We build exhibition equipment to order, and a customer wants a promotional kiosk robot for forums and trade fairs. It's a bright red character without arms that drives up to visitors. It has a screen on its chest, a head with two lit eyes, and a peaked cap. An operator nearby types the replies over a wireless link; the robot shows them, readable from 1.5 m, and speaks them. Staff should be able to point the head at a visitor, at least 50° to either side and 15° up and down, and it should stay there. It needn't move the head by itself.

It works indoors, in halls with ramps of 1:12 and sills of 5 mm. It should stand between 1.3 and 1.7 m tall, fit a 750 mm opening and take up no more than 850 mm front to back. Keep it under 65 kg so that two people can load it into a van. I want 0.7 m/s forwards and four hours at an average of 80 W. Our chargers are for 24 V lead batteries, so stay with that. One person must be able to change the batteries at the stand.

Visitors will lean on it: 50 N at the top of the body, from any side, mustn't tip it over. It has to stop by itself for people, table tops and stage edges of 150 mm or more. It needs an emergency stop, must hold on a ramp without power, and staff must still be able to wheel it away after a stop or when it has run down. We'll make one a year. We're a sheet-metal and machining shop with two fitters and no means of making moulds, so plan for that.

---

**1. What the floor and the visitors demand**

I take 55 kg, or 540 N. The pieces as drawn add up to about 59 kg; 7% more load changes no verdict below. A 1:12 ramp pulls back with 540 × 0.083 = 45 N, and rolling resistance of 3% adds 16 N. The drive must give 61 N continuously, and the brakes must hold 45 N without power. A visitor's 50 N acts at the top of the shell, 1.27 m up, so the supports must stand far apart inside the 750 × 850 mm limit.

**2. Six wheels on ramps and sills**

Two driven wheels on the middle line let the robot turn on the spot. With castors at the rear only, the front tipping edge would be the axle, almost under the centre of gravity. So there are four castors, as far out as the skirt lets them swing.

Fixing all six wheels to a rigid base fails at a ramp. With the drive wheels at its foot, the front castors touch 255 mm ahead and stand 255/12 = 21 mm up. The rear ones touch 325 mm behind. The drive wheels would then hang 21 × 325/580 = 12 mm in the air.

Instead, each drive wheel shares a steel rocker with the front castor on its side. The pivot lies 80 mm ahead of the axle, so the tyre takes 175/255 = 69% of the pivot's load; a pivot midway would give it half. The ramp needs 3.8° of swing, and the rubber buffers allow 4.15°. A soft spring on each side, preloaded to (60 − 32) × 2.19 = 61 N, resists nodding of the body. The buffer under its seat hangs 0.4 mm clear of the rocker, so it takes no load off the tyres on a level floor.

**3. Drive, bearings and brakes**

- **Torque:** the wheels are 200 mm in diameter. The ramp needs 61 × 0.1/2 = 3.1 N m at each; the gear motors give 4 N m rated and 8 N m peak.
- **Speed:** 75 rpm gives 0.785 m/s.
- **Bearings:** two 6203 bearings, 18.8 mm between centres, carry each wheel shaft. The tyre's middle overhangs by 22.2 mm. Half the robot on one wheel loads the outer bearing with 270 × 41/18.8 = 590 N. A sideways slide at 0.8 × 270 = 216 N adds 216 × 100/18.8 = 1,150 N. Together that is 1.7 kN, well under this size's static rating of about 4.7 kN. A jaw coupling keeps that load off the gearbox.
- **Alignment:** coupling, bearings and motor pilot sit in one line of bores in a milled 6061 block, so nobody has to align them.
- **Brakes:** a spring-applied brake of 0.15 N m behind a 40:1 gearbox holds 6 N m at its wheel. The pair hold 120 N against 45 N.

**4. A base plate, a frame and a shell that lifts off**

The base is one 6.35 mm plate of 5052 aluminium, cut to a cross so that the castors swing in its open corners. Four 20 × 20 mm profile posts stand on it, carry two shelves and end in a head plate. The shell hangs on that plate. Eight side screws in slots tie it to the base and take up 2 mm of welding error either way.

A moulded shell needs moulds, which we can't make. Flat facets can be laser-cut, folded and welded, so the robot's character comes from them. Ten panels form a skirt and a torso, which are screwed together at the waist. I use 1.9 mm aluminium: about 2.8 m² weighs 14 kg. Steel of that gauge would add some 27 kg and break the 65 kg limit.

**5. A head that stays where it is put**

Two servos would need power, control and protection from hands. The brief doesn't ask for motion by itself, so disc springs load a friction swivel and a friction knuckle. Stops limit them to ±60° and ±20°. The head cable runs through the hollow neck.

The head is two printed PA12 halves with 2.5 mm walls, since printing needs no mould for its egg shape. A nut on disc springs keeps it clamped as the plastic creeps.

**6. Screen and speech**

Reading from 1.5 m needs letters of about 7.5 mm. A 7 inch display, 154 × 86 mm, holds eight lines at a 10 mm pitch. A fanless PC drives it and two speakers, which face down through the base plate. A router links the operator; its aerial stands outside the metal shell.

**7. Seeing edges, feet and tables**

From 0.785 m/s, braking at 1.8 m/s² takes 171 mm, and a 50 ms delay adds 39 mm: 210 mm in all. That braking needs 5 N m per wheel.

- **Edges:** four laser sensors look out under the hem at 11°, from 55.8 mm up and 265 mm from the axle. They meet the floor at 265 + 55.8/tan 11° = 552 mm. A trailing front castor then has 297 mm left; one still turned forward has 247 mm. But the beams lie 258 mm from the middle and the tyres reach out to 313 mm, so a wheel can run off an edge met at a shallow slant: the sensors must be splayed to look outside the tyres.
- **Feet:** a scanner's head under the base plate sweeps the floor gap 36 mm up, ahead and behind.
- **Table tops:** a depth camera looks ahead and down through the underside of the screen box. The robot stops for anything the camera sees within 0.6 m ahead of the skirt.

**8. Power, stopping and wheeling away**

Two 12 V, 18 Ah sealed lead batteries hold 24 × 18 = 432 Wh. Four hours at 80 W take 320 Wh, or 74%. Those 18 Ah are for 20 hours, though; in about four, such batteries give some 15 Ah, or 360 Wh. Each battery has a fuse on its plus lug.

The stop button breaks the supply to the contactor and both brakes, so pressing it, like any loss of power, cuts the drives and applies the brakes. A release switch lifts the brakes through its own converter, ahead of the main switch. It works down to 15 V, while the other converters cut out at 21 V.

The release switch springs back when it is let go: if it stayed turned, a ramp's 45 N would roll the robot away. It sits 1.07 m up on the torso's back, where one hand can hold it while the other pushes. Once it has been turned, the motion board keeps contactor and brakes without current until the operator starts the drives again. So letting go applies the brakes even with the main switch on.

**9. Making one a year**

- **Panels, plates, brackets, rockers:** laser-cut and, where needed, folded with an inside radius of one thickness. Rockers are reamed after welding.
- **Bearing blocks, motor mounts:** milled from 6061.
- **Shafts, hubs, pillars, spring seats, neck:** turned from bar, then milled or drilled where needed.
- **Posts and rails:** sawn, drilled and tapped.
- **Head:** printed in nylon powder and painted.
- **Small pieces:** face window and badge cut from acrylic, buffers from rubber sheet; rocker springs coiled; motion board and eye board soldered.
- **Bought:** gear motors, couplings, wheels, castors, bearings, batteries, the other electronics, sensors, cap.

**10. Cables**

Most leads between the levels run in holders on the posts; the battery leads keep to the middle. Motor leads go down the right rear post, encoder and brake leads down the left. Leads to the motors hang free under the battery tray so that they follow the rockers. A plug parts the leads of main switch and charge socket when the shell is lifted.

**11. Assembly and service**

1. Dowel and bolt the pivot brackets to the base plate.
2. Build each drive on its bearing block, screw it and a front castor to a rocker, and hang the rocker. Fit spring and wheel.
3. Add rear castors, speakers, battery tray, side brackets and sensors.
4. Erect the posts, lower the fitted shelves between them, and add the head plate.
5. Lower the finished shell and tighten its side screws.
6. Slide in the batteries through the lower rear door, strap them and plug them in.
7. Fit screen, neck, head, doors and cap.

Batteries come out through the same door. Changing a wheel or motor means unscrewing the neck, which clamps the shell's top, and the side screws, then unplugging and lifting the shell.

**12. Check against the brief**

| Target | Verdict |
|---|---|
| 750 mm opening | Met: 649 mm over the side screws |
| 850 mm deep | Met: 746 mm over the main switch |
| 1.3 to 1.7 m tall | Met: about 1.51 m with cap |
| Under 65 kg | About 59 kg as drawn; to be weighed |
| 0.7 m/s forwards | Met: 0.785 m/s; reverse is held to 0.4 |
| Ramp 1:12, sill 5 mm | Torque and swing suffice for the ramp; grip and sill to be tested |
| Hold without power | Brakes suffice: 120 N against 45 N; grip to be tested |
| 50 N lean | Met: even with the innermost castor contact, 151 mm out, as the side edge, 540 × 0.151/1.27 = 64 N; ahead, a full nod moves the centre of gravity by less than 92 mm, which leaves more than 540 × (0.255 − 0.092)/1.27 = 69 N |
| 24 V, 80 W, four hours | 89% of what the batteries give in that time, and the robot parks at 23 V, before they are empty; to be tested. If they fall short, batteries and tray must grow |
| Head 50° and 15° | Met: 60° and 20°; holding friction to be tested |
| Text from 1.5 m | Met for eight lines |
| Speech, wireless link | Equipment is fitted; to be tested in a hall |
| People and table tops | People, and table tops ahead up to about 1.1 m: to be tested. Table tops behind: missed; a second depth camera, high on the torso's back, must look down behind and bar reverse. Its field has to be worked out |
| Edges of 150 mm | Straight ahead the distance suffices; to be tested. Edges met at a shallow slant: missed until the sensors are splayed |
| Emergency stop, wheeling away | Stop: met. Brake release works down to 15 V; force to push the robot, and braking when the switch is let go, to be tested |
| Battery change by one person | Met: four door screws, two straps, two plugs, 5.7 kg a battery |
| One a year, no moulds | Met: no piece of ours needs one |
| Red, no arms, lit eyes, peaked cap | Met: red paint, two 8 mm LEDs, a cotton cap |

Weak spots, which I accept except where I name a change:

- About 50 N at the top from behind makes the body nod by up to 4.2°, the price of soft springs and good grip.
- Steps under 59 mm aren't detected, nor are things hanging above about 1.1 m, so the operator must keep the robot in sight. Driving off such a step could topple it onto a visitor, so the depth cameras must also watch the floor. Tests have to find the lowest step that tips it, and whether the cameras can tell that step from a 1:12 ramp down. The front camera must also look higher, since standing tables are about 1.1 m high.
- The rockers have only 0.3° to spare at a 1:12 ramp. That is 0.7 mm at the buffers, so their gaps must be measured with the robot standing.
- Visitors can reach the brake release too. Turning it cuts the drives, and on a ramp the robot rolls for as long as someone holds the switch. This stays open: it must become a key switch.
- The rear castors hang under a rigid bridge, so where the floor dips under one of them, it can hang free.

**13. Backing into tables, driving off steps**

The model that follows doesn't yet have the changes named above against these two, nor the splayed edge sensors, the higher camera view and the key switch. All of them hold up its release: until they are in and tested, and the brake release has been tested on a ramp, the robot mustn't drive among visitors.

design.py (build123d, millimetres) builds the pieces and their assembly, and ends with product, the parts list, where each made piece names the folder of its shop programs. Its other words: bodies: what moves as one, the first standing still; joins: how the copies of a body hold; joints: a tree, each at 0 in the pose drawn; stops: copies that meet at the end of a range; followers: pushed along until they touch; rolls: how it runs on the floor; springs: their two ends; cables: drawn only; order: each copy with the way it comes from, and how far; show: about six seconds of the product at work; along: threaded on before the wire is fixed; yearly: how many are made in a year; spec: the ratings, loads, sizes and flows of such a product; drives: what moves each axis; tolerances: datums, sizes and fits that matter, by piece. Part 1 of 4:

FILE: design.py
"""Information robot: a faceted sheet shell on a two-wheeled base, with a chest screen and a head that is set by hand.

The origin lies on the floor between the drive wheels. The robot faces -y, so its left is +x.
"""

import math
from functools import cache

from build123d import *


# Sheet gauges; every bend has an inside radius of one thickness
THIN, SKIN, STRONG, THICK, DECK = 1.21, 1.9, 3.04, 4.76, 6.35
CHAMFER, EDGE = 0.5, 0.3  # lead-ins and broken edges
CLEAR = {3: 3.4, 4: 4.5, 5: 5.5, 6: 6.6, 8: 9}  # clearance holes
CLINCH = {3: (4.2, 6.3, 1.5), 4: (5.4, 7.9, 2), 5: (6.4, 8.7, 2)}  # self-clinching nuts: shank, body, height
CLIPS = {17: (16.2, 3.8, 2.3), 12: (11.5, 3.3, 1.8)}  # DIN 471: groove, lug, back
CLIP_T, CLIP_SLOT = 1, 1.1
DOWEL_D, DOWEL_L = 6, 16  # ISO 2338

# Shell, on its inside
FLOOR_GAP, HIP_Z, WAIST_Z, TOP_Z = 55, 380, 560, 1270
WAIST_X, SIDE_X = 203, 320
NOSE_Y, WAIST_Y, SIDE_Y, BACK_Y = -354, -219, 232, 364
CREASE_X, CREASE_Y, CREASE_Z = 103, -287, 1026
TOP_X, TOP_FRONT_Y, TOP_BACK_Y = 160, -211, 192
FLANK_X, FLANK_Z = 240, 982
ROOT_GAP = 0.1  # each welded edge stands back by this
SIDE_SCREW_Z, SIDE_SCREW_PITCH, SIDE_BRACKET_YS = 243, 28, (-136, 192)
SIDE_SLOT = 9  # under each side screw's head: sets the welded shell's height by 2 either way
BADGE_W, BADGE_H, BADGE_T, BADGE_NOTCH = 88, 116, 1.5, 15
BADGE_X, BADGE_DOWN = 139, 12

# Waist seam and back of the shell
SEAM_X, SEAM_END_X, FLANGE_W = 184, 90, 18
SEAM_FRONT_Y, SEAM_BACK_Y = -198, 330
DOOR_W, DOOR_H, DOOR_LAP, DOOR_R = 290, 420, 25, 15
SKIRT_DOOR_Z, TORSO_DOOR_UP = 335, 260
VENT_L, VENT_W, VENT_PITCH, VENT_ROWS, VENT_X, VENT_UP = 90, 5, 12, 9, 54, 55
SWITCH_X, SWITCH_Z, SWITCH_HOLE, SOCKET_HOLE = 172, 470, 22.3, 16.2
RELEASE_X, RELEASE_UP, RELEASE_TURN, SWITCH_NOTCH = -130, 520, 90, (3.2, 12.95)  # at the height of a pushing hand
RELEASE_BEZEL, RELEASE_RIM, RELEASE_FACE, RELEASE_TALL, RELEASE_REACH = 30, 9, 23, 25, 14
RELEASE_DRAWN, RELEASE_PANEL, RELEASE_BLOCKS, RELEASE_DEPTH = 45, 2, 2, 45
STOP_UP, STOP_HOLE, STOP_TRAVEL = 620, 22.3, 5
AERIAL_X, AERIAL_UP, AERIAL_HOLE = 130, 520, 6.5

# Base plate and wheels
DECK_Z, DECK_INSET = FLOOR_GAP, 6
DECK_TOP = DECK_Z + DECK
DECK_END_W, DECK_FRONT_Y, DECK_BACK_Y = 200, -205, 225  # a cross: the castors swing in its open corners
WHEEL_SLOT_X, WHEEL_SLOT_W, BLOCK_SLOT_X, BLOCK_SLOT_W = 258, 204, 170, 108
GEARBOX_SLOT_X, GEARBOX_SLOT_W = 122, 28
WHEEL_D, WHEEL_W, TRACK = 200, 50, 576
WHEEL_PCD, WHEEL_WEB, RIM_D = 50, 8, 164
AXLE_Z = WHEEL_D / 2

# Gear motors and couplings; _AT is a station along the axle, from the middle of the robot
MOTOR_AT, BLOCK_AT, COUPLING_AT, HUB_AT = 177, 181, 188, 279
GEARBOX_D, GEARBOX_L = 56, 50
CAN_D, CAN_L, BRAKE_L, ENCODER_L = 52, 90, 22, 12
MOTOR_SHAFT_D, MOTOR_SHAFT_L, MOTOR_BOSS_D, MOTOR_PCD = 12, 29, 32, 44
MOUNT_W, MOUNT_PITCH, MOUNT_SPIGOT_L, PILOT_PLAY = 68, 54, 3, 0.04
MOUNT_T = BLOCK_AT - MOTOR_AT
COUPLING_D, COUPLING_HUB, COUPLING_GAP = 40, 18, 12

# Bearing blocks, of square bar: two 6203 and the motor's pilot lie in one line of bores
BEARING_ID, BEARING_OD, BEARING_W, BEARING_RING = 17, 40, 12, 24.4
BLOCK_L, BLOCK_W, BLOCK_FOOT = 91, 69.85, 34
CHAMBER_D, CHAMBER_L, KEY_HOLE_D = 56, 57, 12
BLOCK_LIP, LIP_D, END_PLAY = 3, 34, 0.2
FOOT_AT, BLOCK_HOLES, BLOCK_TAP, BLOCK_DOWEL_IN, MOUNT_TAP = 223, (40, 56), 16, 10, 14
RETAINER_W, RETAINER_PITCH, RETAINER_TAP = 56, 42, 13
SPACER_D, SPACER_BORE = 22, 17.1
SPACER_L = BLOCK_L - CHAMBER_L - BLOCK_LIP - 2 * BEARING_W - END_PLAY
INNER_BEARING_AT = BLOCK_AT + CHAMBER_L + BLOCK_LIP
OUTER_BEARING_AT = INNER_BEARING_AT + BEARING_W + SPACER_L

# Wheel shafts and hubs
SHAFT_AT = COUPLING_AT + COUPLING_HUB + COUPLING_GAP
SHAFT_STEP_AT, SHAFT_END_AT = SHAFT_AT + COUPLING_HUB, 304
COUPLING_SEAT_D, RING_SEAT_D, HUB_SEAT_D = 11.98, 17.01, 16.98  # g7, k6, f7
SHAFT_FLAT, SHAFT_FLAT_L, SHAFT_TAP = 5, 17, 22
KEY_W, KEY_L, KEY_SINK, KEY_RISE, KEY_AT = 5, 20, 3, 2.3, 292  # DIN 6885 A
HUB_D, HUB_PILOT_D, HUB_L = 32, 31.9, 26
HUB_FLANGE_D, HUB_FLANGE_T, END_DISC_D = 66, 8, 28

# Castors, as far out as the skirt lets them swing, and the rear pair's bridge
CASTOR_X, FRONT_CASTOR_Y, REAR_CASTOR_Y = 176, -280, 300
CASTOR_D, CASTOR_W, CASTOR_H, CASTOR_TRAIL = 75, 25, 100, 25
CASTOR_PLATE, CASTOR_HOLES, CASTOR_T = (60, 60), (48, 48), 2.5
CASTOR_RACE, CASTOR_RACE_H, CASTOR_HUB, CASTOR_AXLE = 43, 9, 32, 8
CASTOR_RIM = 34  # from a castor's swivel to the end of what carries it
BRIDGE_W, BRIDGE_HOLES = 70, (148, 40)

# On each side a rocker shares the load between drive wheel and front castor, so that both follow a ramp, sill or dip
PIVOT_Y, PIVOT_Z, PIVOT_TOP = -80, 122, 137  # near the axle, so that the tyres carry most of the robot
PIVOT_L, PIVOT_HOLES, PIVOT_HOLE_D = 50, (48, 30), 8.1
ROCKER_W, ROCKER_NOSE_Z, WELD_RIM = 74, 120, 5
BUSH_ID, BUSH_OD, BUSH_L, BUSH_FLANGE_D, BUSH_FLANGE_T = 12, 14, 9, 20, 1
SLEEVE_D, SLEEVE_BORE = 11.95, 8.3
SLEEVE_L = ROCKER_W + 2 * (STRONG + BUSH_FLANGE_T + END_PLAY)
BUFFER_Y, BUFFER_GAP, BUFFER_D, BUFFER_BORE, BUFFER_T = -190, 9, 28, 16.5, 4  # one under the rocker's floor, one over it

# A preloaded spring on each stop pillar resists a nod of the body. It is soft, so that the tyres keep their grip at a ramp or sill.
# Its seat rests on a shoulder, just clear of the rocker, so it takes no load off the tyres on a level floor.
# The shim under the pillar is chosen to give that clearance with the robot standing
SPRING_WIRE, SPRING_D, SPRING_COILS, SPRING_FREE, SPRING_L = 2, 24, 7, 60, 32  # 2.2 N/mm, 61 N as fitted
SEAT_T, SEAT_TUBE_D, SEAT_BORE, SEAT_CLEAR = 3, 18, 12.1, 0.4
SEAT_TRAVEL = BUFFER_GAP - SEAT_CLEAR
SEAT_L = SEAT_T + SPRING_L - SEAT_TRAVEL
PILLAR_NECK_D, PILLAR_GUIDE_D, PILLAR_HOLE_D, PILLAR_TAP, PILLAR_TOP_TAP = 16, 12, 22, 16, 23
PILLAR_Z = DECK_TOP + THIN
PILLAR_BODY_L = CASTOR_H - BUFFER_GAP - BUFFER_T - PILLAR_Z
PILLAR_SHOULDER = CASTOR_H + STRONG + SEAT_CLEAR + BUFFER_T - PILLAR_Z
PILLAR_L = PILLAR_SHOULDER + SEAT_T + SPRING_L

# Sensors, behind the hem. A scanner under the base plate sweeps the floor gap for feet, ahead and behind.
# Four drop sensors look out under the hem, at the floor 550 from the axle
SCANNER_Y, SCANNER_W, SCANNER_H, SCANNER_D, SCANNER_HOLE = -225, 50, 28, 40, 42
SCANNER_DOWN, SCANNER_PANE = 31, 12  # its head, under its foot; the beam lies 36 above the floor
DROP_X, DROP_Y, DROP_TILT = 258, 240, 11  # the fold of a bracket
DROP_W, DROP_L, DROP_H, DROP_PITCH, DROP_AT = 31, 20, 11, 25.4, 14
DROP_BRACKET_W, DROP_FOOT, DROP_LEAF, DROP_BOLT_PITCH, DROP_BOLT_Y = 36, 60, 24, 18, 192

# Frame of 20 x 20 profile with slot 6; the rails are screwed through the posts
PROFILE, PROFILE_BORE, PROFILE_CORNER = 20, 4.2, 0.6
SLOT_W, SLOT_LIP, SLOT_ROOM, SLOT_DEPTH, SLOT_WEB = 6.2, 1.6, 11, 6, 1.6
POST_AT, PROFILE_TAP, RAIL_SCREW_L, SHELF_SCREW_L = 120, 17, 35, 25
POST_L = TOP_Z - SKIN - THICK - DECK_TOP
RAIL_L = 2 * POST_AT - PROFILE
POWER_Z, COMPUTER_Z = 420, 700
LEVELS = (POWER_Z, COMPUTER_Z)
HEAD_PLATE_W, SINK_D, SINK_UNDER = 280, 11.4, 0.1

# Brackets, shelves and cable holders
SIDE_BRACKET_W, SIDE_BRACKET_FOOT, SIDE_BRACKET_RIM, SIDE_FOOT_X = 50, 38, 14, 295
SHELF_W, SHELF_FRONT, SHELF_BACK = 216, -140, 250
SHELF_LIP, SHELF_SCREW_X, EARTH = 14, 60, (-52, 238)
HOLDER_BORE, HOLDER_RISE, HOLDER_W, HOLDER_T = 17, 13, 8, 3
HOLDER_FOOT = (10, 5.8, 1.6)
LOW_HOLDERS, WAIST_HOLDER, HIGH_HOLDERS = (260, 370), 620, (950, 1110)
HOLDER_ZS = {post: (*LOW_HOLDERS, WAIST_HOLDER, *HIGH_HOLDERS * (post == (1, 1))) for post in ((1, 1), (-1, 1), (1, -1), (-1, -1))}
CLIP_BASE, CLIP_RING, CLIP_BORE, CLIP_X, CLIP_YS = 19, 7, 4, 215, (-140, 150)  # hold the drop sensors' leads on the base plate

# Batteries
BATTERY_L, BATTERY_W, BATTERY_H, BATTERY_Y = 181, 77, 167, 38.6
TRAY_Z, TRAY_W, TRAY_SPAN, TRAY_L, TRAY_HOLES = 142, 176, 190, 248, (140, 224)
TRAY_INSIDE, TRAY_LIP, TRAY_LIP_L = 184, 20, 110
STRAP_X, STRAP_W, STRAP_T, STRAP_SLOT = 40, 25, 1.5, (31, 4)

# Each battery has a fuse on its plus lug, a covered minus lug and a plug of its own; the sockets hang under the power shelf
LUG_W, LUG_T, LUG_H, LUG_IN, LUG_HOLE_DOWN = 12, 2, 14, 11, 6
LUG_COVER_W, LUG_COVER_L, LUG_COVER_RISE, FUSE_RISE = 22, 20, 10, 24
INLET_X, INLET_Y, INLET_W, INLET_L, INLET_H = 30, 196, 36, 48, 16
INLET_PITCH, INLET_POLES, INLET_LAP = 19, 16, 15
SHELF_GROMMET, SHELF_GROMMET_D, SHELF_GROMMET_BORE, SHELF_GROMMET_RIM = (86, 192), 16, 12, 21

# Electrics
EAR_L, EAR_T = 7, 3
STANDOFF_L, BOARD_T, BOARD_R, BOARD_HOLE, BOARD_HOLE_IN = 16, 1.6, 2, 3.2, 4.5
UNITS = {  # shelf, x, y, width, length, height
    "Converter 12 V": (POWER_Z, -52, -55, 74, 56, 30),
    "Converter 5 V": (POWER_Z, 52, -55, 74, 56, 30),
    "Release converter": (POWER_Z, 0, -55, 24, 44, 18),
    "Contactor": (POWER_Z, -80, 192, 44, 52, 50),
    "Fuse block": (POWER_Z, -22, 192, 64, 76, 24),
    "Shell socket": (POWER_Z, 27, 192, 26, 60, 22),
    "Charge fuse": (POWER_Z, 57, 192, 26, 60, 22),
    "Router": (COMPUTER_Z, -50, 192, 84, 64, 24),
}
BOARDS = {  # shelf, x, y, width, length
    "Motor driver": (POWER_Z, -56, 52, 76, 86),
    "Motion board": (POWER_Z, 46, 46, 96, 112),
    "Amplifier": (COMPUTER_Z, 52, 192, 72, 56),
    "PC board": (COMPUTER_Z, 0, -10, 170, 170),
}
MOTION_PLUGS = {
    "supply": (-30, -30), "left encoder": (-10, -30), "right encoder": (10, -30), "charger": (28, -30), "battery": (39, -21),
    "stop": (-28, 30), "coil": (-13, 30), "left brake": (-2, 30), "right brake": (8, 30), "driver": (24, 30), "release": (-28, 41),
    "rear right drop": (-30, -50), "front right drop": (-16, -50), "scanner": (-1, -50), "front left drop": (14, -50),
    "rear left drop": (28, -50), "converter": (-15, 45),
}
MOTION_USB = (46, 0)
ITX_HOLES = [(-78.65, 74.84), (78.83, 51.98), (-78.65, -80.1), (78.83, -80.1)]  # mini-ITX
POLES, POLE_PITCH, SOCKET_ROW_X, PLUG_ROW_X, PLUG_RISE = 5, 10.16, -7, 6, 16

# The speakers face down through the nose of the base plate, and sound out under the front hem
SPEAKER_X, SPEAKER_Y, SPEAKER_W, SPEAKER_CUT, SPEAKER_PITCH, SPEAKER_FLANGE = 54, -295, 78, 73, 63, 0.8
GUARD_W, GUARD_L, GUARD_R, GUARD_SLOT_L, GUARD_PITCH, GUARD_ROWS = 192, 84, 5, 50, 9, 6

# Screen box, about the middle of its back
BOX_W, BOX_H, BOX_D = 226, 134, 36
BOX_DOWN, BOX_PLAY = 70, 0.3
WINDOW_W, WINDOW_H, WINDOW_X, WINDOW_Y = 158, 90, -20, -3
BOX_SCREW_XS, BOX_SCREW_Z = (-97, 60), 21
BOX_LAMP, BOX_BUTTON = (-97, -55), (46, 11)
BACK_W, BACK_FLANGE, BACK_HOLES = 216, 29, (170, 70)
GROMMET_X, GROMMET_D, GROMMET_BORE, GROMMET_RIM = 84, 25, 19, 31  # passes an HDMI plug
DISPLAY_W, DISPLAY_H, DISPLAY_T, DISPLAY_Z, DISPLAY_HOLES = 165, 100, 7, 25, (120, 110)

# A depth camera behind the display looks out through the box's underside, ahead and down, for table tops and people
DEPTH_W, DEPTH_L, DEPTH_H, DEPTH_PITCH, DEPTH_LEAD_Z = 44, 12, 11, 34, 8
DEPTH_FOLD_Y, DEPTH_TILT, DEPTH_AT, DEPTH_TAB_L, DEPTH_RELIEF = -54, 35, 8, 13, 2  # its tab on the screen back
DEPTH_PEG_D, DEPTH_PEG_HOLE, DEPTH_PEG_PITCH = 2, 2.3, 20
DEPTH_PORT_W, DEPTH_PORT_H, DEPTH_PORT_Z, DEPTH_PORT_R = 48, 20, 20, 1

# Neck, in heights above the top plate
NECK_Y, PAN = -14, 9
PAN_RANGE, TILT_RANGE = 60, 20
FOOT_D, FOOT_T, FOOT_PCD = 64, 5, 48
FLARE_D, FLARE_T, POST_D = 38, 4, 21
KNUCKLE_Z, FORK_TAPER_Z, FORK_TOP_Z, FORK_TOP_D = 42, 47, 53, 16
FORK_FLOOR_Z, FORK_FLATS, FORK_FLAT_L = 34.5, 19, 10
TONGUE_W, TONGUE_D, TONGUE_DOWN, TONGUE_UP, TONGUE_CONE = 13, 18, 6, 10, 5
STEM_D = 12
DISC_D, DISC_T, DISC_Z, DISC_HUB_D, DISC_H = 46, 3, 77, 24, 9

# Inside the neck
SPIGOT_D, SPIGOT_L, SPIGOT_HOLE = 26.6, 7, 27
JOURNAL_D, JOURNAL_PLAY, JOURNAL_BORE, JOURNAL_END = 12, 0.05, 7, -16
STOP_R, STOP_PIN_D, STOP_GROOVE_W, STOP_GROOVE_DEPTH = 14, 5, 5.4, 2.5
PAN_SPRING_OD, PAN_SPRING_ID, PAN_SPRING_T = 25, 12.2, 0.7  # DIN 2093 C; two rim to rim give 300 N
PAN_SPRING_CONE, PAN_SPRING_TRAVEL = 0.9, 0.2
SHIM_D, SHIM_T = 18, 1  # DIN 988
POST_BORE, STEM_BORE, STEM_BORE_Z = 9.5, 6, 56
KNUCKLE_D, KNUCKLE_HOLE, KNUCKLE_PIN_X, FORK_PLAY = 4, 4.1, -2.5, 0.2  # the play is all on the pin's side
DISC_SPRING_OD, DISC_SPRING_ID, DISC_SPRING_T = 8, 4.2, 0.4  # DIN 2093 A; two nested give 420 N
DISC_SPRING_CONE, DISC_SPRING_TRAVEL = 0.2, 0.15
LINER_D, LINER_BORE, LINER_L, LINER_HOLE = 4, 3, 15, 4.1
STUD_D, STEM_PITCH, STEM_LEAD_IN = 10, 1, 0.7  # the stem steps down to M10 x 1, and the lock disc stands on that shoulder
STEM_THREAD_Z, STEM_TOP_Z, WASHER_T = 93, 110, 2
HEAD_SPRING_OD, HEAD_SPRING_ID, HEAD_SPRING_T = 20, 10.2, 0.8  # DIN 2093 B; two rim to rim keep 590 N on the head as its floor creeps
HEAD_SPRING_CONE, HEAD_SPRING_TRAVEL = 0.55, 0.3  # the nut is tightened 0.6 of a turn past touching
DISC_BORE, PEG_D, PEG_L, CROSS_PEG_Z = 10.1, 3, 8, 82.5  # two pegs key the lock disc to the stem, and two the head to the disc
HEAD_PEG_R, HEAD_PEG_IN, HEAD_PEG_HOLE = 9, 4, CLEAR[3]

# Head, about its centre on the stem
HEAD_ROWS = [  # y, half width, half height
    (-100, 46, 30), (-75, 62, 36), (-45, 76, 41), (-15, 85, 44), (15, 87, 45), (45, 82, 43), (70, 66, 35), (87, 43, 23), (95, 20, 11),
]
FACE_Y, FACE_A, FACE_B, FACE_T, FACE_PLAY = HEAD_ROWS[0][0], 41, 26, 2, 0.3
EYE_D, EYE_H, EYE_PITCH, EYE_Z = 8, 11, 21, -3

# Inside the head
HEAD_WALL, HEAD_SEAM_Y, HEAD_LIP, LIP_PLAY = 2.5, 18, 3, 0.7
HEAD_SEAT_D, HEAD_SEAT_Z, HEAD_SEAT_T, HEAD_SEAT_HOLE = 30, -46, 6.5, 10.4
RIB_X, RIB_Y, RIB_T, RIB_H = 16, 14, 4, 20
HEAD_BOSSES, HEAD_BOSS_D, HEAD_SCREW_SEAT, HEAD_SCREW_WELL = (116, 50), 11, 4, 6.5
WELL_OPEN_Y, WELL_OPEN_TURN = 43, 60  # from here back each screw's well is open to the skin, so its rim is 1.8 thick
INSERT_D, INSERT_L = 4, 4
EYE_BOARD_W, EYE_BOARD_H, EYE_BOARD_HOLES, EYE_BOARD_Y = 56, 18, 46, -90.5
EYE_LEADS, EYE_LEAD_HOLE = 2.54, 0.9
CAMERA_Z, CAMERA_HOLES, LENS_D = 15, 30, 8
MIC_Y, MIC_Z, MIC_D, MIC_H = -60, -36, 9.7, 4.5
MIC_BOSS_D, MIC_PORT = 14, 5

# Cap, about the middle of its rim, pushed back on the head; its cloth lies smooth
CAP_ROWS = [(0, 0, 84, 81), (30, 0, 78, 84), (59, -5, 69, 73), (85, -11, 50, 54), (100, -16, 16, 18)]  # z, y, half width, half length
CAP_ON_HEAD = Pos(-2, 46, -3) * Rot(-36, -5, 0)
PEAK_ON_CAP = Pos(0, -25, -13) * Rot(34, 0, 0)
CLOTH, PEAK_T = 1.5, 2.5
PEAK_A, PEAK_B, PEAK_L = 87, 56, 116

LOW = (Align.CENTER, Align.CENTER, Align.MIN)
HIGH = (Align.CENTER, Align.CENTER, Align.MAX)
CUT = Mode.SUBTRACT
UP, DOWN, BACK, FORWARD = (0, 0, 1), (0, 0, -1), (0, 1, 0), (0, -1, 0)
FLIP = Rot(180, 0, 0)


def both(size):
    return size, -size


def corners(width, length):
    return [(x, y) for x in both(width / 2) for y in both(length / 2)]


def outline(*points):
    """Half section of a turned piece, from (radius, z) points."""
    return Face(Wire.make_polygon([(r, 0, z) for r, z in points]))


def ring(outer, inner, length, edge=0.0):
    with BuildPart() as tube:
        Cylinder(outer / 2, length, align=LOW)
        Hole(inner / 2)
        if edge:
            chamfer(tube.edges().filter_by(GeomType.CIRCLE), edge)
    return tube.part


def clip_groove(d, radius, flank):
    """The points of a DIN 471 groove for a shaft of size d, whose upper flank lies at flank."""
    floor = CLIPS[d][0] / 2
    return (radius, flank - CLIP_SLOT), (floor, flank - CLIP_SLOT), (floor, flank), (radius, flank)


def folded(t, *middle):
    """Section of a folded sheet t thick, along the points of its middle; all folds are square."""
    points = [Vector(p) for p in middle]
    lefts = [Vector(UP).cross(b - a).normalized() * (t / 2) for a, b in zip(points, points[1:])]
    shifts = [lefts[0], *(a + b for a, b in zip(lefts, lefts[1:])), lefts[-1]]
    with BuildSketch() as section:
        Polygon(*(p - s for p, s in zip(points, shifts)), *[p + s for p, s in zip(points, shifts)][::-1], align=None)
        for p, a, b in zip(points[1:], lefts, lefts[1:]):
            inward = (a + b) * math.copysign(1, a.cross(b).Z)
            fillet(section.vertices().sort_by_distance(p + inward)[0], t)
            fillet(section.vertices().sort_by_distance(p - inward)[0], 2 * t)
    return section.sketch


def facet(points, t, within, folds):
    """Outward normal and inner face of one facet: it stands back for a bend at the edges in folds, for a weld at the others."""
    normal = (points[1] - points[0]).cross(points[2] - points[1]).normalized()
    if normal.dot(points[0] - within) < 0:
        points, normal = points[::-1], -normal

    def setback(a, b):
        return next((t * math.tan(angle / 2) for edge, angle in folds if a in edge and b in edge), ROOT_GAP)

    inner = []
    for before, here, after in zip(points[-1:] + points, points, points[1:] + points[:1]):
        a, b = (here - before).normalized(), (after - here).normalized()
        inner.append(here + (b * setback(before, here) - a * setback(here, after)) / a.cross(b).dot(normal))
    return normal, dict(zip(map(tuple, points), inner))


def facet_plate(points, normal, t, creases, broken):
    """One facet in sheet. Its cut edges are broken on the outside, and the skirt's hem on the inside too."""
    with BuildPart() as plate:
        extrude(Face(Wire.make_polygon(points)), amount=t, dir=normal)
        inner, *_, outer = plate.faces().sort_by(Axis((0, 0, 0), normal))
        cut = outer.edges().filter_by(lambda edge: all(crease.distance_to(edge @ 0.5) > 2 * t for crease in creases))
        if broken and cut:
            chamfer(cut + inner.edges().filter_by_position(Axis.Z, FLOOR_GAP - t, FLOOR_GAP + t), broken)
    return plate.part


def panel(t, within, base, *wings, broken=0.0):
    """A base facet with wings folded from its edges. The corners lie on the inside of the sheet, round the point within."""
    edges = [[p for p in base if p in wing] for wing in wings]
    creases = [Edge.make_line(*edge) for edge in edges]
    normal = facet(base, t, within, [])[0]
    folds = [(edge, math.radians(normal.get_angle(facet(wing, t, within, [])[0]))) for edge, wing in zip(edges, wings)]
    flat = facet(base, t, within, folds)[1]
    with BuildPart() as sheet:
        add(facet_plate(flat.values(), normal, t, creases, broken))
        for wing, (edge, angle) in zip(wings, folds):
            turned, leaf = facet(wing, t, within, folds)
            along = normal.cross(turned).normalized()
            spans = [sorted(face[tuple(p)].dot(along) for p in edge) for face in (flat, leaf)]
            root = flat[tuple(edge[0])]
            a, b = (root + along * (s - root.dot(along)) for s in (max(spans[0][0], spans[1][0]), min(spans[0][1], spans[1][1])))
            revolve(Face(Wire.make_polygon([a, b, b + normal * t, a + normal * t])), Axis(a - normal * t, along), math.degrees(angle))
            add(facet_plate(leaf.values(), turned, t, creases, broken))
    return sheet.part


# ---- Shell: the corners of its left half. With broken=0 a panel is as laser and brake leave it.

LEAN = (WAIST_Y - NOSE_Y) / (WAIST_Z - SKIN - FLOOR_GAP)
TOE, HEEL = Vector(WAIST_X, NOSE_Y, FLOOR_GAP), Vector(WAIST_X, BACK_Y, FLOOR_GAP)
HEM_FRONT, HEM_BACK = Vector(SIDE_X, -SIDE_Y, FLOOR_GAP), Vector(SIDE_X, SIDE_Y, FLOOR_GAP)
HIP_FRONT, HIP_BACK = Vector(SIDE_X, LEAN * (HIP_Z - FLOOR_GAP) - SIDE_Y, HIP_Z), Vector(SIDE_X, SIDE_Y, HIP_Z)
BELT_FRONT, BELT_BACK = Vector(WAIST_X, WAIST_Y, WAIST_Z - SKIN), Vector(WAIST_X, BACK_Y, WAIST_Z - SKIN)
WAIST_FRONT, WAIST_BACK = Vector(WAIST_X, WAIST_Y, WAIST_Z + SKIN), Vector(WAIST_X, BACK_Y, WAIST_Z + SKIN)
TOP_FRONT, TOP_BACK = Vector(TOP_X, TOP_FRONT_Y, TOP_Z - SKIN), Vector(WAIST_X, TOP_BACK_Y, TOP_Z - SKIN)
CREASE = Vector(CREASE_X, CREASE_Y, CREASE_Z)
CHEEK = Plane(TOP_FRONT, z_dir=(CREASE - TOP_FRONT).cross(WAIST_FRONT - TOP_FRONT))
FLANK = CHEEK.intersect(Axis((FLANK_X, 0, FLANK_Z), BACK))  # the cheek is one flat kite
IN_SKIRT, IN_TORSO = Vector(0, 0, HIP_Z), Vector(0, 0, FLANK_Z)


def right(*points):
    return [Vector(-p.X, p.Y, p.Z) for p in points]


def across(low, high):
    return [low, high, *right(high, low)]


def outside(low, high, way):
    """The outer face of a front (way 1) or back (way -1) facet, from the middle of its lower edge; y runs up it."""
    slope = Vector(0, high.Y - low.Y, high.Z - low.Z)
    return Location(Plane((0, low.Y, low.Z), (way, 0, 0), Vector(way, 0, 0).cross(slope))) * Pos(0, 0, SKIN)


SKIRT_BACK, TORSO_BACK = outside(HEEL, BELT_BACK, -1), outside(WAIST_BACK, TOP_BACK, -1)
DOORS = [SKIRT_BACK * Pos(0, SKIRT_DOOR_Z - FLOOR_GAP), TORSO_BACK * Pos(0, TORSO_DOOR_UP)]
DOOR_HOLES = corners(DOOR_W - DOOR_LAP, DOOR_H - DOOR_LAP)
SWITCH, SOCKET = (SKIRT_BACK * Pos(x, SWITCH_Z - FLOOR_GAP) for x in both(-SWITCH_X))
RELEASE = TORSO_BACK * Pos(RELEASE_X, RELEASE_UP)
STOP, AERIAL = TORSO_BACK * Pos(0, STOP_UP), TORSO_BACK * Pos(AERIAL_X, AERIAL_UP)
SCREEN = outside(CREASE, TOP_FRONT, 1) * Pos(0, math.hypot(TOP_FRONT.Y - CREASE_Y, TOP_FRONT.Z - CREASE_Z) - BOX_DOWN)
BADGE = outside(TOE, BELT_FRONT, 1) * Pos(BADGE_X, (BELT_FRONT - TOE).length - BADGE_DOWN)
SIDE_SCREW_YS = [y + dy for y in SIDE_BRACKET_YS for dy in both(SIDE_SCREW_PITCH / 2)]
SEAM_HOLES = corners(2 * SEAM_X, 2 * POST_AT) + [(x, y) for x in both(SEAM_END_X) for y in (SEAM_FRONT_Y, SEAM_BACK_Y)]
POSTS = corners(2 * POST_AT, 2 * POST_AT)
FOOT_HOLES = list(PolarLocations(FOOT_PCD / 2, 3, 30, rotate=False))


def doorway():
    with BuildSketch() as opening:
        RectangleRounded(DOOR_W - 2 * DOOR_LAP, DOOR_H - 2 * DOOR_LAP, DOOR_R)
        with Locations(DOOR_HOLES):
            Circle(CLINCH[4][0] / 2)
    return opening.sketch


def broad_faces(sheet):
    return sheet.faces().sort_by(SortBy.AREA)[-2:]


def doorway_rims(sheet):
    return [edge for face in broad_faces(sheet) for edge in face.inner_wires().sort_by(SortBy.LENGTH)[-1].edges()]


def make_skirt_front(broken=EDGE):
    corner = [TOE, HEM_FRONT, HIP_FRONT, BELT_FRONT]
    with BuildPart() as front:
        add(panel(SKIN, IN_SKIRT, across(TOE, BELT_FRONT), corner, right(*corner), broken=broken))
    return front.part


def make_skirt_back(broken=EDGE):
    corner = [HEEL, HEM_BACK, HIP_BACK, BELT_BACK]
    with BuildPart() as back:
        add(panel(SKIN, IN_SKIRT, across(HEEL, BELT_BACK), corner, right(*corner), broken=broken))
        extrude(DOORS[0] * doorway(), amount=-SKIN, mode=CUT)  # battery door
        if broken:
            chamfer(doorway_rims(back), broken)
        for place, d in (SWITCH, SWITCH_HOLE), (SOCKET, SOCKET_HOLE):
            with Locations(place):
                Hole(d / 2, SKIN)
    return back.part


def make_left_skirt_side(broken=EDGE):
    with BuildPart() as side:
        add(panel(SKIN, IN_SKIRT, [HEM_FRONT, HEM_BACK, HIP_BACK, HIP_FRONT], [HIP_FRONT, HIP_BACK, BELT_BACK, BELT_FRONT],
                  broken=broken))
        with BuildSketch(Plane.YZ.offset(SIDE_X)):
            with Locations([(y, SIDE_SCREW_Z) for y in SIDE_SCREW_YS]):
                SlotOverall(SIDE_SLOT, CLEAR[6], rotation=90)
        extrude(amount=SKIN, mode=CUT)
    return side.part


def make_right_skirt_side(broken=EDGE):
    with BuildPart() as side:
        mirror(make_left_skirt_side(broken), Plane.YZ)
    return side.part


def make_seam_flange():
    """One closes the top of the skirt, one the bottom of the torso."""
    front, back = SEAM_FRONT_Y + FLANGE_W, SEAM_BACK_Y - FLANGE_W
    with BuildPart() as flange:
        with BuildSketch():
            with Locations((0, (WAIST_Y + BACK_Y) / 2)):
                Rectangle(2 * (WAIST_X - ROOT_GAP), BACK_Y - WAIST_Y - 2 * ROOT_GAP)
            with Locations((0, (front + back) / 2)):
                RectangleRounded(2 * (SEAM_X - FLANGE_W), back - front, DOOR_R, mode=CUT)
            with Locations(SEAM_HOLES):
                Circle(CLINCH[5][0] / 2, mode=CUT)
        extrude(amount=SKIN)
    return flange.part


def make_torso_front(broken=EDGE):
    with BuildPart() as front:
        add(panel(SKIN, IN_TORSO, across(WAIST_FRONT, CREASE), across(CREASE, TOP_FRONT), broken=broken))
        with Locations(SCREEN):
            with Locations(corners(*BACK_HOLES)):
                Hole(CLINCH[4][0] / 2, SKIN)
            with Locations((GROMMET_X, 0)):
                Hole(GROMMET_D / 2, SKIN)
    return front.part


def make_torso_back(broken=EDGE):
    with BuildPart() as back:
        add(panel(SKIN, IN_TORSO, across(WAIST_BACK, TOP_BACK), broken=broken))
        extrude(DOORS[1] * doorway(), amount=-SKIN, mode=CUT)  # computer door
        if broken:
            chamfer(doorway_rims(back), broken)
        for place, d in (STOP, STOP_HOLE), (AERIAL, AERIAL_HOLE), (RELEASE, SWITCH_HOLE):
            with Locations(place):
                Hole(d / 2, SKIN)
        with Locations(RELEASE):  # IEC 60947-5-1 notch: keeps the release switch from turning
            Box(*SWITCH_NOTCH, SKIN, align=(Align.CENTER, Align.MIN, Align.MAX), mode=CUT)
    return back.part


def make_left_cheek(broken=EDGE):
    with BuildPart() as cheek:
        add(panel(SKIN, IN_TORSO, [TOP_FRONT, CREASE, WAIST_FRONT, FLANK], [TOP_FRONT, FLANK, TOP_BACK], broken=broken))
    return cheek.part


def make_right_cheek(broken=EDGE):
    with BuildPart() as cheek:
        mirror(make_left_cheek(broken), Plane.YZ)
    return cheek.part


def make_left_flank(broken=EDGE):
    with BuildPart() as flank:
        add(panel(SKIN, IN_TORSO, [FLANK, WAIST_FRONT, WAIST_BACK], [FLANK, WAIST_BACK, TOP_BACK], broken=broken))
    return flank.part


def make_right_flank(broken=EDGE):
    with BuildPart() as flank:
        mirror(make_left_flank(broken), Plane.YZ)
    return flank.part


def neck_holes(screw_hole):
    with BuildSketch() as holes:
        with Locations((0, NECK_Y)):
            Circle(SPIGOT_HOLE / 2)
            with Locations(FOOT_HOLES):
                Circle(screw_hole / 2)
    return holes.sketch


def make_top_plate(broken=EDGE):
    with BuildPart() as plate:
        with BuildSketch():
            Polygon(*((p.X, p.Y) for p in across(TOP_FRONT, TOP_BACK)), align=None)
            offset(amount=-ROOT_GAP)
            add(neck_holes(CLEAR[4]), mode=CUT)
        extrude(amount=SKIN)
        if broken:
            chamfer(plate.faces().sort_by(Axis.Z)[-1].outer_wire().edges(), broken)
    return plate.part


def make_head_plate():
    """Ties the posts together and carries the neck."""
    with BuildPart() as plate:
        with BuildSketch():
            RectangleRounded(HEAD_PLATE_W, HEAD_PLATE_W, DOOR_R)
            add(neck_holes(CLINCH[4][0]), mode=CUT)
        extrude(amount=THICK)
        with Locations([(x, y, THICK) for x, y in POSTS]):
            CounterSinkHole(CLEAR[5] / 2, SINK_D / 2, counter_sink_angle=90)
    return plate.part


def make_service_door(broken=EDGE):
    """Its slots let out warm air."""
    with BuildPart() as door:
        with BuildSketch():
            RectangleRounded(DOOR_W, DOOR_H, DOOR_R)
            with Locations((0, VENT_UP)):
                with GridLocations(2 * VENT_X, VENT_PITCH, 2, VENT_ROWS):
                    SlotOverall(VENT_L, VENT_W, mode=CUT)
        extrude(amount=SKIN)
        if broken:
            chamfer(broad_faces(door).edges(), broken)
        with Locations(DOOR_HOLES):
            Hole(CLEAR[4] / 2)
    return door.part


def make_badge():
    """The blank shield, about the middle of its top edge."""
    half, notch, hip = BADGE_W / 2, BADGE_NOTCH, -0.66 * BADGE_H
    with BuildPart() as badge:
        with BuildSketch():
            with BuildLine():
                Line((0, 0), (half - notch, 0))
                RadiusArc((half - notch, 0), (half, -notch), -notch)
                Line((half, -notch), (half, hip))
                flank = TangentArc((half, hip), (0.5 * half, -0.88 * BADGE_H), tangent=(0, -1))
                TangentArc(flank @ 1, (0, -BADGE_H), tangent=flank % 1)
                mirror(about=Plane.YZ)
            make_face()
        extrude(amount=BADGE_T, dir=UP)
    return badge.part


# ---- Screen box

BOX_SCREWS = [Pos(x, way * BOX_H / 2, BOX_SCREW_Z) * Rot(-90 * way, 0, 0) for way in (-1, 1) for x in BOX_SCREW_XS]
BOX_CAP_SCREW = Pos(BOX_BUTTON[0], -BOX_H / 2, BOX_BUTTON[1]) * Rot(90, 0, 0)
DISPLAY_SCREWS = [(WINDOW_X + x, WINDOW_Y + y) for x, y in corners(*DISPLAY_HOLES)]
DEPTH_FOLD = Pos(0, DEPTH_FOLD_Y, THIN) * Rot(0, 0, 180)
ON_TAB = DEPTH_FOLD * Rot(DEPTH_TILT, 0, 0) * Pos(0, DEPTH_AT)
DEPTH_HOLES, DEPTH_PEGS = ([(x, 0) for x in both(pitch / 2)] for pitch in (DEPTH_PITCH, DEPTH_PEG_PITCH))


def make_screen_box(broken=EDGE):
    rim = [(x * (BOX_W / 2 - THIN), y * (BOX_H / 2 - THIN)) for x, y in ((1, 1), (-1, 1), (-1, -1), (1, -1))]
    face, edge = ([Vector(x, y, z) for x, y in rim] for z in (BOX_D - THIN, BOX_PLAY))
    with BuildPart() as box:
        add(panel(THIN, Vector(), face, *([face[k - 1], face[k], edge[k], edge[k - 1]] for k in range(4)), broken=broken))
        with BuildSketch(Plane.XY.offset(BOX_D)):
            with Locations((WINDOW_X, WINDOW_Y)):
                RectangleRounded(WINDOW_W, WINDOW_H, 1)
            with Locations(BOX_LAMP):
                Circle(CLEAR[3] / 2)
        extrude(amount=-THIN, mode=CUT)
        with BuildSketch(Plane.XZ.offset(BOX_H / 2)):  # the depth camera's port
            with Locations((0, DEPTH_PORT_Z)):
                RectangleRounded(DEPTH_PORT_W, DEPTH_PORT_H, DEPTH_PORT_R)
        extrude(amount=-THIN, mode=CUT)
        if broken:
            walls = box.faces().sort_by(Axis.Z)[-1], box.faces().sort_by(Axis.Y)[0]
            chamfer([edge for wall in walls for edge in wall.inner_wires().sort_by(SortBy.LENGTH)[-1].edges()], broken)
        with Locations(*BOX_SCREWS, BOX_CAP_SCREW):
            Hole(CLEAR[3] / 2, THIN)
    return box.part


def make_screen_back():
    """Screwed to the chest; carries the display and the box, and the depth camera on a tab in its lower flange."""
    side = BOX_H / 2 - 1.5 * THIN - ROOT_GAP
    heel, fold, tip = (Vector(DEPTH_W / 2, y) for y in (-2 * DEPTH_RELIEF, 0, DEPTH_TAB_L))
    with BuildPart() as back:
        extrude(Plane.YZ * folded(THIN, (-side, BACK_FLANGE), (-side, THIN / 2), (side, THIN / 2), (side, BACK_FLANGE)), amount=BACK_W / 2,
                both=True)
        with Locations((0, DEPTH_FOLD_Y + DEPTH_RELIEF)):
            Box(DEPTH_W + 2 * DEPTH_RELIEF, BOX_H, BOX_D, align=(Align.CENTER, Align.MAX, Align.MIN), mode=CUT)
        add(DEPTH_FOLD * panel(THIN, Vector(0, 0, BOX_D), across(heel, fold), across(fold, tip.rotate(Axis.X, DEPTH_TILT))))
        with Locations(ON_TAB):
            for d, holes in (CLINCH[3][0], DEPTH_HOLES), (DEPTH_PEG_HOLE, DEPTH_PEGS):
                with Locations(holes):
                    Hole(d / 2, THIN)
        with BuildSketch():
            with Locations(corners(*BACK_HOLES)):
                Circle(CLEAR[4] / 2)
            with Locations(DISPLAY_SCREWS):
                Circle(CLINCH[3][0] / 2)
            with Locations((GROMMET_X, 0)):
                Circle(GROMMET_RIM / 2 + 1.5)
        extrude(amount=THIN, mode=CUT)
        with Locations(*BOX_SCREWS, BOX_CAP_SCREW):
            Hole(CLINCH[3][0] / 2, 3 * THIN)
    return back.part


def make_display_board():
    with BuildPart() as board:
        with BuildSketch():
            Rectangle(DISPLAY_W, DISPLAY_H)
            with GridLocations(DISPLAY_HOLES[0], 0, 2, 1):
                SlotCenterToCenter(DISPLAY_HOLES[1], 8, rotation=90)
            with Locations(corners(*DISPLAY_HOLES)):
                Circle(CLEAR[3] / 2, mode=CUT)
        extrude(amount=BOARD_T)
        with Locations((55, 12, 0), (55, -12, 0)):
            Box(12, 15, 6, align=HIGH)  # HDMI and USB sockets
    return board.part


def make_display():
    with BuildPart() as display:
        Box(DISPLAY_W, DISPLAY_H, DISPLAY_T, align=LOW)
        with Locations((BOX_LAMP[0] - WINDOW_X, BOX_LAMP[1] - WINDOW_Y, DISPLAY_T)):  # power lamp
            Box(6, 6, 3, align=HIGH)
            Cylinder(1.5, 0.4, align=LOW)
    return display.part


def make_depth_camera():
    """It looks toward +y."""
    with BuildPart() as camera:
        Box(DEPTH_W, DEPTH_L, DEPTH_H, align=LOW)
        fillet(camera.edges().filter_by(Axis.Z), 1.5)
        with Locations(DEPTH_HOLES):
            Hole(BOARD_HOLE / 2)
        with Locations(DEPTH_PEGS):
            Cylinder(DEPTH_PEG_D / 2, DEPTH_PEG_D, align=HIGH)  # locating pegs
        chamfer(camera.edges().group_by(Axis.Z)[0], EDGE)
        with Locations((0, DEPTH_L / 2, DEPTH_H / 2)):
            Box(14, 0.4, 4, mode=CUT)  # glass over lamp and lens
        with Locations(Pos(0, -DEPTH_L / 2, DEPTH_LEAD_Z) * Rot(90, 0, 0)):
            Cylinder(2.5, 2, align=LOW)  # cable sleeve
    return camera.part


# ---- Neck: a friction swivel and a friction knuckle; the head cable runs straight through both.
# The tongue turns on a pin in one cheek and on a screw in the other, whose disc springs draw it against that cheek.

PAN_SPRING_H = PAN_SPRING_T + PAN_SPRING_CONE - PAN_SPRING_TRAVEL
PAN_SPRING_Z = -SPIGOT_L - SHIM_T - PAN_SPRING_H  # where the two rims meet
JOURNAL_CLIP_Z = PAN_SPRING_Z - PAN_SPRING_H - SHIM_T - CLIP_T  # the springs hold the clip on its groove's lower flank
HEAD_SPRING_H = HEAD_SPRING_T + HEAD_SPRING_CONE - HEAD_SPRING_TRAVEL
HEAD_SPRING_Z = HEAD_SEAT_Z + HEAD_SEAT_T + WASHER_T + HEAD_SPRING_H  # in the head, where the two rims meet
HEAD_PEGS = [(0, y) for y in both(HEAD_PEG_R)]
STOP_GROOVE_ARC = PAN_RANGE - math.degrees((STOP_GROOVE_W - STOP_PIN_D) / 2 / STOP_R)

def make_neck_foot():
    with BuildPart() as foot:
        Cylinder(FOOT_D / 2, FOOT_T, align=LOW)
        Cylinder(SPIGOT_D / 2, SPIGOT_L, align=HIGH)
        Hole(JOURNAL_D / 2)
        rims = foot.edges().filter_by(GeomType.CIRCLE).group_by(Axis.Z)
        chamfer(rims[0] + rims[-1], CHAMFER)
        with Locations(FOOT_HOLES):
            Hole(CLEAR[4] / 2)
        with BuildSketch(Plane.XY.offset(FOOT_T)):  # the stop pin runs here
            SlotArc(Edge.make_circle(STOP_R, start_angle=90 - STOP_GROOVE_ARC, end_angle=90 + STOP_GROOVE_ARC), STOP_GROOVE_W)
        extrude(amount=-STOP_GROOVE_DEPTH, mode=CUT)
    return foot.part


def make_neck_post():
    journal, flare = (JOURNAL_D - JOURNAL_PLAY) / 2, FOOT_T + FLARE_T
    with BuildPart() as post:
        revolve(outline((JOURNAL_BORE / 2, JOURNAL_END), (journal - CHAMFER, JOURNAL_END), (journal, JOURNAL_END + CHAMFER),
                        *clip_groove(JOURNAL_D, journal, JOURNAL_CLIP_Z + CLIP_SLOT), (journal, FOOT_T),
                        (FLARE_D / 2, FOOT_T), (FLARE_D / 2, flare), (POST_D / 2, flare), (POST_D / 2, FORK_TAPER_Z),
                        (FORK_TOP_D / 2, FORK_TOP_Z), (JOURNAL_BORE / 2, FORK_TOP_Z)), Axis.Z)
        with Locations((0, 0, flare)):
            Cylinder(POST_BORE / 2, FORK_TOP_Z, align=LOW, mode=CUT)
        with Locations((0, STOP_R, flare)):
            Hole(STOP_PIN_D / 2, FLARE_T)
        with Locations((-FORK_PLAY / 2, 0, FORK_FLOOR_Z)):  # the tongue tilts until a facet lies on this floor
            Box(TONGUE_W + FORK_PLAY, POST_D, FORK_TOP_Z, align=LOW, mode=CUT)
        with Locations([(x, 0, KNUCKLE_Z - FORK_FLAT_L / 2) for x in both(FORK_FLATS / 2 + 2)]):
            Box(4, POST_D, FORK_TOP_Z, align=LOW, mode=CUT)
        with Locations(Pos(0, 0, KNUCKLE_Z) * Rot(0, 90, 0)):
            Hole(KNUCKLE_D / 2)
            Cylinder(KNUCKLE_HOLE / 2, POST_D, align=LOW, mode=CUT)
    return post.part


def make_neck_stem():
    """About the tilt axis, which is x."""
    top, shoulder, neck = STEM_TOP_Z - KNUCKLE_Z, DISC_Z - KNUCKLE_Z, TONGUE_UP + TONGUE_CONE
    with BuildPart() as stem:
        revolve(outline((0, -TONGUE_DOWN), (TONGUE_D / 2, -TONGUE_DOWN), (TONGUE_D / 2, TONGUE_UP), (STEM_D / 2, neck),
                        (STEM_D / 2, shoulder), (STUD_D / 2, shoulder), (STUD_D / 2, top - STEM_LEAD_IN),
                        (STUD_D / 2 - STEM_LEAD_IN, top), (0, top)), Axis.Z)
        with Locations([(x, 0, neck) for x in both(TONGUE_W / 2 + 3)]):
            Box(6, TONGUE_D, neck + TONGUE_DOWN, align=HIGH, mode=CUT)
        with Locations((0, 0, STEM_BORE_Z - KNUCKLE_Z)):
            Cylinder(STEM_BORE / 2, top, align=LOW, mode=CUT)
        Hole(LINER_HOLE / 2)
        with Locations([Rot(angle, 0, 0) * Pos(0, 0, FORK_FLOOR_Z - KNUCKLE_Z) for angle in both(TILT_RANGE)]):  # stop facets
            Box(TONGUE_D, TONGUE_D, TONGUE_DOWN, align=HIGH, mode=CUT)
        with Locations(Rot(0, 90, 0)):
            Hole(KNUCKLE_D / 2)  # M4
            Cylinder(KNUCKLE_HOLE / 2, TONGUE_W, align=HIGH, mode=CUT)  # runs on the pin
        with Locations(Pos(0, 0, CROSS_PEG_Z - KNUCKLE_Z) * Rot(0, 90, 0)):
            Hole(PEG_D / 2)
    return stem.part


def coned_disc(outer, inner, t, cone):
    """A disc spring, drawn unloaded: it lies by its travel in what presses it."""
    with BuildPart() as disc:
        revolve(outline((outer / 2, 0), (outer / 2, t), (inner / 2, t + cone), (inner / 2, cone)), Axis.Z)
    return disc.part


def make_disc_spring():
    return coned_disc(DISC_SPRING_OD, DISC_SPRING_ID, DISC_SPRING_T, DISC_SPRING_CONE)


def make_pan_spring():
    return coned_disc(PAN_SPRING_OD, PAN_SPRING_ID, PAN_SPRING_T, PAN_SPRING_CONE)


def make_head_spring():
    return coned_disc(HEAD_SPRING_OD, HEAD_SPRING_ID, HEAD_SPRING_T, HEAD_SPRING_CONE)


def make_neck_shim():
    return ring(SHIM_D, JOURNAL_D, SHIM_T)


def make_cable_liner():
    """Keeps the head cable off the metal of the knuckle."""
    return ring(LINER_D, LINER_BORE, LINER_L)


def make_lock_disc():
    with BuildPart() as disc:
        Cylinder(DISC_D / 2, DISC_T, align=LOW)
        Cylinder(DISC_HUB_D / 2, DISC_H, align=LOW)
        Hole(DISC_BORE / 2)
        rims = disc.edges().filter_by(GeomType.CIRCLE)
        chamfer(rims.group_by(SortBy.RADIUS)[-1] + rims.group_by(Axis.Z)[-1], CHAMFER)
        chamfer(disc.faces().sort_by(Axis.Z)[0].inner_wires().edges(), EDGE)
        with Locations(Pos(0, 0, CROSS_PEG_Z - DISC_Z) * Rot(0, 90, 0)):
            Hole(PEG_D / 2)
        with Locations([(x, y, DISC_H) for x, y in HEAD_PEGS]):
            Hole(PEG_D / 2, HEAD_PEG_IN + 1)
    return disc.part


# ---- Head

SEAM = Plane((0, HEAD_SEAM_Y, 0), (1, 0, 0), FORWARD)
FACE = Plane((0, FACE_Y, 0), (1, 0, 0), FORWARD)
MOUNT = Plane((0, EYE_BOARD_Y, 0), (1, 0, 0), FORWARD)
LEDS = [(x, 0) for x in both(EYE_PITCH / 2)]
EYES = [(x, EYE_Z) for x, _ in LEDS]
MOUNT_HOLES = [(x, EYE_Z) for x in both(EYE_BOARD_HOLES / 2)] + [(x, CAMERA_Z) for x in both(CAMERA_HOLES / 2)]


@cache
def egg(wall=0.0):
    """The head's outer body, or what lies a wall further in."""
    with BuildPart() as body:
        for k, (y, a, b) in enumerate(HEAD_ROWS):
            before, after = HEAD_ROWS[max(k - 1, 0)], HEAD_ROWS[min(k + 1, len(HEAD_ROWS) - 1)]
            wide, high = (wall * math.hypot(1, (after[i] - before[i]) / (after[0] - before[0])) for i in (1, 2))
            with BuildSketch(Plane((0, y, 0), (1, 0, 0), FORWARD)):
                Ellipse(a - wide, b - high)
        loft()
        if wall:
            split(bisect_by=FACE.offset(-FACE_T - wall), keep=Keep.BOTTOM)
            split(bisect_by=Plane((0, HEAD_ROWS[-1][0] - wall, 0), z_dir=FORWARD))
        else:
            fillet(body.faces().filter_by(GeomType.PLANE).edges(), HEAD_WALL)
    return body.part


@cache
def head_shell():
    with BuildPart() as bosses:
        with BuildSketch(SEAM):
            with Locations(corners(*HEAD_BOSSES)):
                Circle(HEAD_BOSS_D / 2)
        extrude(amount=-FACE_Y, both=True)
        with Locations((0, MIC_Y, MIC_Z + MIC_H)):
            Cylinder(MIC_BOSS_D / 2, MIC_BOSS_D, align=HIGH)
        with Locations((0, (RIB_Y + FACE_Y) / 2, HEAD_SEAT_Z)):  # a thick floor and two ribs bear a hand on the nose
            Box(2 * RIB_X, RIB_Y - FACE_Y, HEAD_SEAT_T, align=LOW)
            with GridLocations(2 * RIB_X, 0, 2, 1):
                Box(RIB_T, RIB_Y - FACE_Y, RIB_H, align=LOW)
        add(egg(HEAD_WALL / 2), mode=Mode.INTERSECT)
    with BuildPart() as shell:
        add(egg())
        add(egg(HEAD_WALL), mode=CUT)
        add(bosses.part)
    return shell.part


def make_head_front():
    depth = EYE_BOARD_Y - FACE_Y - FACE_T
    with BuildPart() as front:
        add(head_shell())
        split(bisect_by=SEAM)
        with Locations((0, 0, HEAD_SEAT_Z)):
            Cylinder(HEAD_SEAT_D / 2, HEAD_SEAT_T, align=LOW)
            Hole(HEAD_SEAT_HOLE / 2, HEAD_SEAT_T)
            with Locations(HEAD_PEGS):
                Hole(HEAD_PEG_HOLE / 2, HEAD_SEAT_T)
        with Locations((0, MIC_Y, MIC_Z)):  # the microphone listens through the underside
            Cylinder(MIC_D / 2 + 0.1, MIC_H, align=LOW, mode=CUT)
            Hole(MIC_PORT / 2, 2 * HEAD_WALL)
        with BuildSketch(MOUNT):  # bosses for the eye board and the camera
            with Locations(MOUNT_HOLES):
                Circle(INSERT_D)
        extrude(amount=depth)
        with BuildSketch(FACE):
            Ellipse(FACE_A + FACE_PLAY, FACE_B + FACE_PLAY)
        extrude(amount=-FACE_T, mode=CUT)
        with Locations(MOUNT):
            with Locations(*EYES, (0, CAMERA_Z)):
                Hole(EYE_D / 2 + FACE_PLAY, depth)
            with Locations(MOUNT_HOLES):
                Hole(INSERT_D / 2, INSERT_L + 1.5)
        with Locations(SEAM):
            with Locations(corners(*HEAD_BOSSES)):
                Hole(INSERT_D / 2, INSERT_L + 2)
    return front.part


def make_head_back():
    a, b = (max(row[i] for row in HEAD_ROWS) - HEAD_WALL for i in (1, 2))
    with BuildPart() as lip:  # centres the back in the front
        for start, length, proud in (0, HEAD_LIP, -LIP_PLAY), (-HEAD_LIP, HEAD_LIP, HEAD_WALL / 3):
            with BuildSketch(SEAM.offset(start)):
                Ellipse(a + proud, b + proud)
                Ellipse(a - HEAD_WALL, b - HEAD_WALL, mode=CUT)
            extrude(amount=length)
        with BuildSketch(SEAM):
            with Locations(corners(*HEAD_BOSSES)):
                Circle(HEAD_BOSS_D / 2 + 2)
            with Locations((0, HEAD_SEAT_Z)):
                Circle(HEAD_SEAT_D / 2 + 2)
        extrude(amount=HEAD_LIP, mode=CUT)
    with BuildPart() as back:
        add(head_shell())
        split(bisect_by=SEAM, keep=Keep.BOTTOM)
        add(lip.part)
        with Locations(SEAM):
            with Locations(corners(*HEAD_BOSSES)):
                Hole(CLEAR[3] / 2 + 0.1, HEAD_SCREW_SEAT)
        with BuildSketch(SEAM.offset(-HEAD_SCREW_SEAT)):
            with Locations(corners(*HEAD_BOSSES)):
                Circle(HEAD_SCREW_WELL / 2)
        extrude(amount=FACE_Y, mode=CUT)
        with BuildSketch(SEAM.offset(HEAD_SEAM_Y - WELL_OPEN_Y)):
            with Locations(corners(*HEAD_BOSSES)[0]):
                Rectangle(HEAD_BOSS_D, HEAD_SCREW_WELL, WELL_OPEN_TURN, align=(Align.MIN, Align.CENTER))
            mirror(about=Plane.YZ)
            mirror(about=Plane.XZ)
        extrude(amount=FACE_Y, mode=CUT)
    return back.part


def make_face_window():
    """Smoked acrylic: the camera looks through it."""
    with BuildPart() as window:
        with BuildSketch():
            Ellipse(FACE_A, FACE_B)
            with Locations(EYES):
                Circle(EYE_D / 2 + FACE_PLAY, mode=CUT)
        extrude(amount=FACE_T)
    return window.part


def make_eye_board():
    """Its parts face the back of the head, and the LEDs stand on its underside."""
    with BuildPart() as board:
        with BuildSketch():
            RectangleRounded(EYE_BOARD_W, EYE_BOARD_H, BOARD_R)
            with GridLocations(EYE_BOARD_HOLES, 0, 2, 1):
                Circle(BOARD_HOLE / 2, mode=CUT)
            with Locations(LEDS):
                with GridLocations(EYE_LEADS, 0, 2, 1):
                    Circle(EYE_LEAD_HOLE / 2, mode=CUT)
        extrude(amount=BOARD_T)
    return board.part


@cache
def make_eye_led():
    with BuildPart() as led:
        Cylinder(EYE_D / 2, EYE_H, align=LOW)
        fillet(led.edges().sort_by(Axis.Z)[-1], EYE_D / 2 - 0.2)
        Cylinder(EYE_D / 2 + 0.6, 1.5, align=LOW)
        with GridLocations(EYE_LEADS, 0, 2, 1):
            Box(0.6, 0.6, BOARD_T + 1, align=HIGH)
    return led.part


def make_camera():
    with BuildPart() as camera:
        with BuildSketch():
            RectangleRounded(CAMERA_HOLES + 8, 12, BOARD_R)
            with GridLocations(CAMERA_HOLES, 0, 2, 1):
                Circle(BOARD_HOLE / 2, mode=CUT)
        extrude(amount=BOARD_T)
        Cylinder(LENS_D / 2, 7, align=HIGH)
        with Locations((0, 0, BOARD_T)):
            Box(20, 5, 4, align=LOW)  # sockets: lamps, USB, microphone
    return camera.part


def make_microphone():
    with BuildPart() as capsule:
        Cylinder(MIC_D / 2, MIC_H, align=LOW)
        with Locations([(x, 0, MIC_H) for x in both(MIC_D / 4)]):
            Cylinder(0.9, 0.2, align=LOW)  # solder pads
    return capsule.part


def crown(wall):
    with BuildPart() as body:
        for k, (z, y, a, b) in enumerate(CAP_ROWS):
            with BuildSketch(Plane(CAP_ON_HEAD).offset(z - wall * (k in (0, len(CAP_ROWS) - 1)))):
                with Locations((0, y)):
                    Ellipse(a - wall, b - wall)
        loft()
    return body.part


def make_cap():
    """Cloth that lies on the head, in the head's coordinates."""
    root = Plane(CAP_ON_HEAD * PEAK_ON_CAP)
    with BuildPart() as peak:
        with BuildSketch(Plane(root.origin, root.x_dir, -root.y_dir)):
            Ellipse(PEAK_A, PEAK_B)
            Ellipse(PEAK_A - PEAK_T, PEAK_B - PEAK_T, mode=CUT)
        extrude(amount=PEAK_L + 1)
        with BuildSketch(root):
            Ellipse(PEAK_A - 2 * PEAK_T, PEAK_L)
        extrude(amount=PEAK_B + 1, mode=Mode.INTERSECT)
    with BuildPart() as cap:
        add(crown(0))
        add(peak.part)
        with Locations(CAP_ON_HEAD * Pos(0, CAP_ROWS[-1][1], CAP_ROWS[-1][0])):
            Cone(7, 5, 3, align=LOW)  # button
        add(crown(CLOTH), mode=CUT)
        add(egg(), mode=CUT)
    return cap.part


# ---- Base plate and drives; all. Along an axle z points outward and x to the back.

SIDES = both(1)  # left, right
CASTORS = [(s * CASTOR_X, y) for y in (FRONT_CASTOR_Y, REAR_CASTOR_Y) for s in SIDES]
PIVOTS, PILLARS = ([(s * CASTOR_X, y) for s in SIDES] for y in (PIVOT_Y, BUFFER_Y))
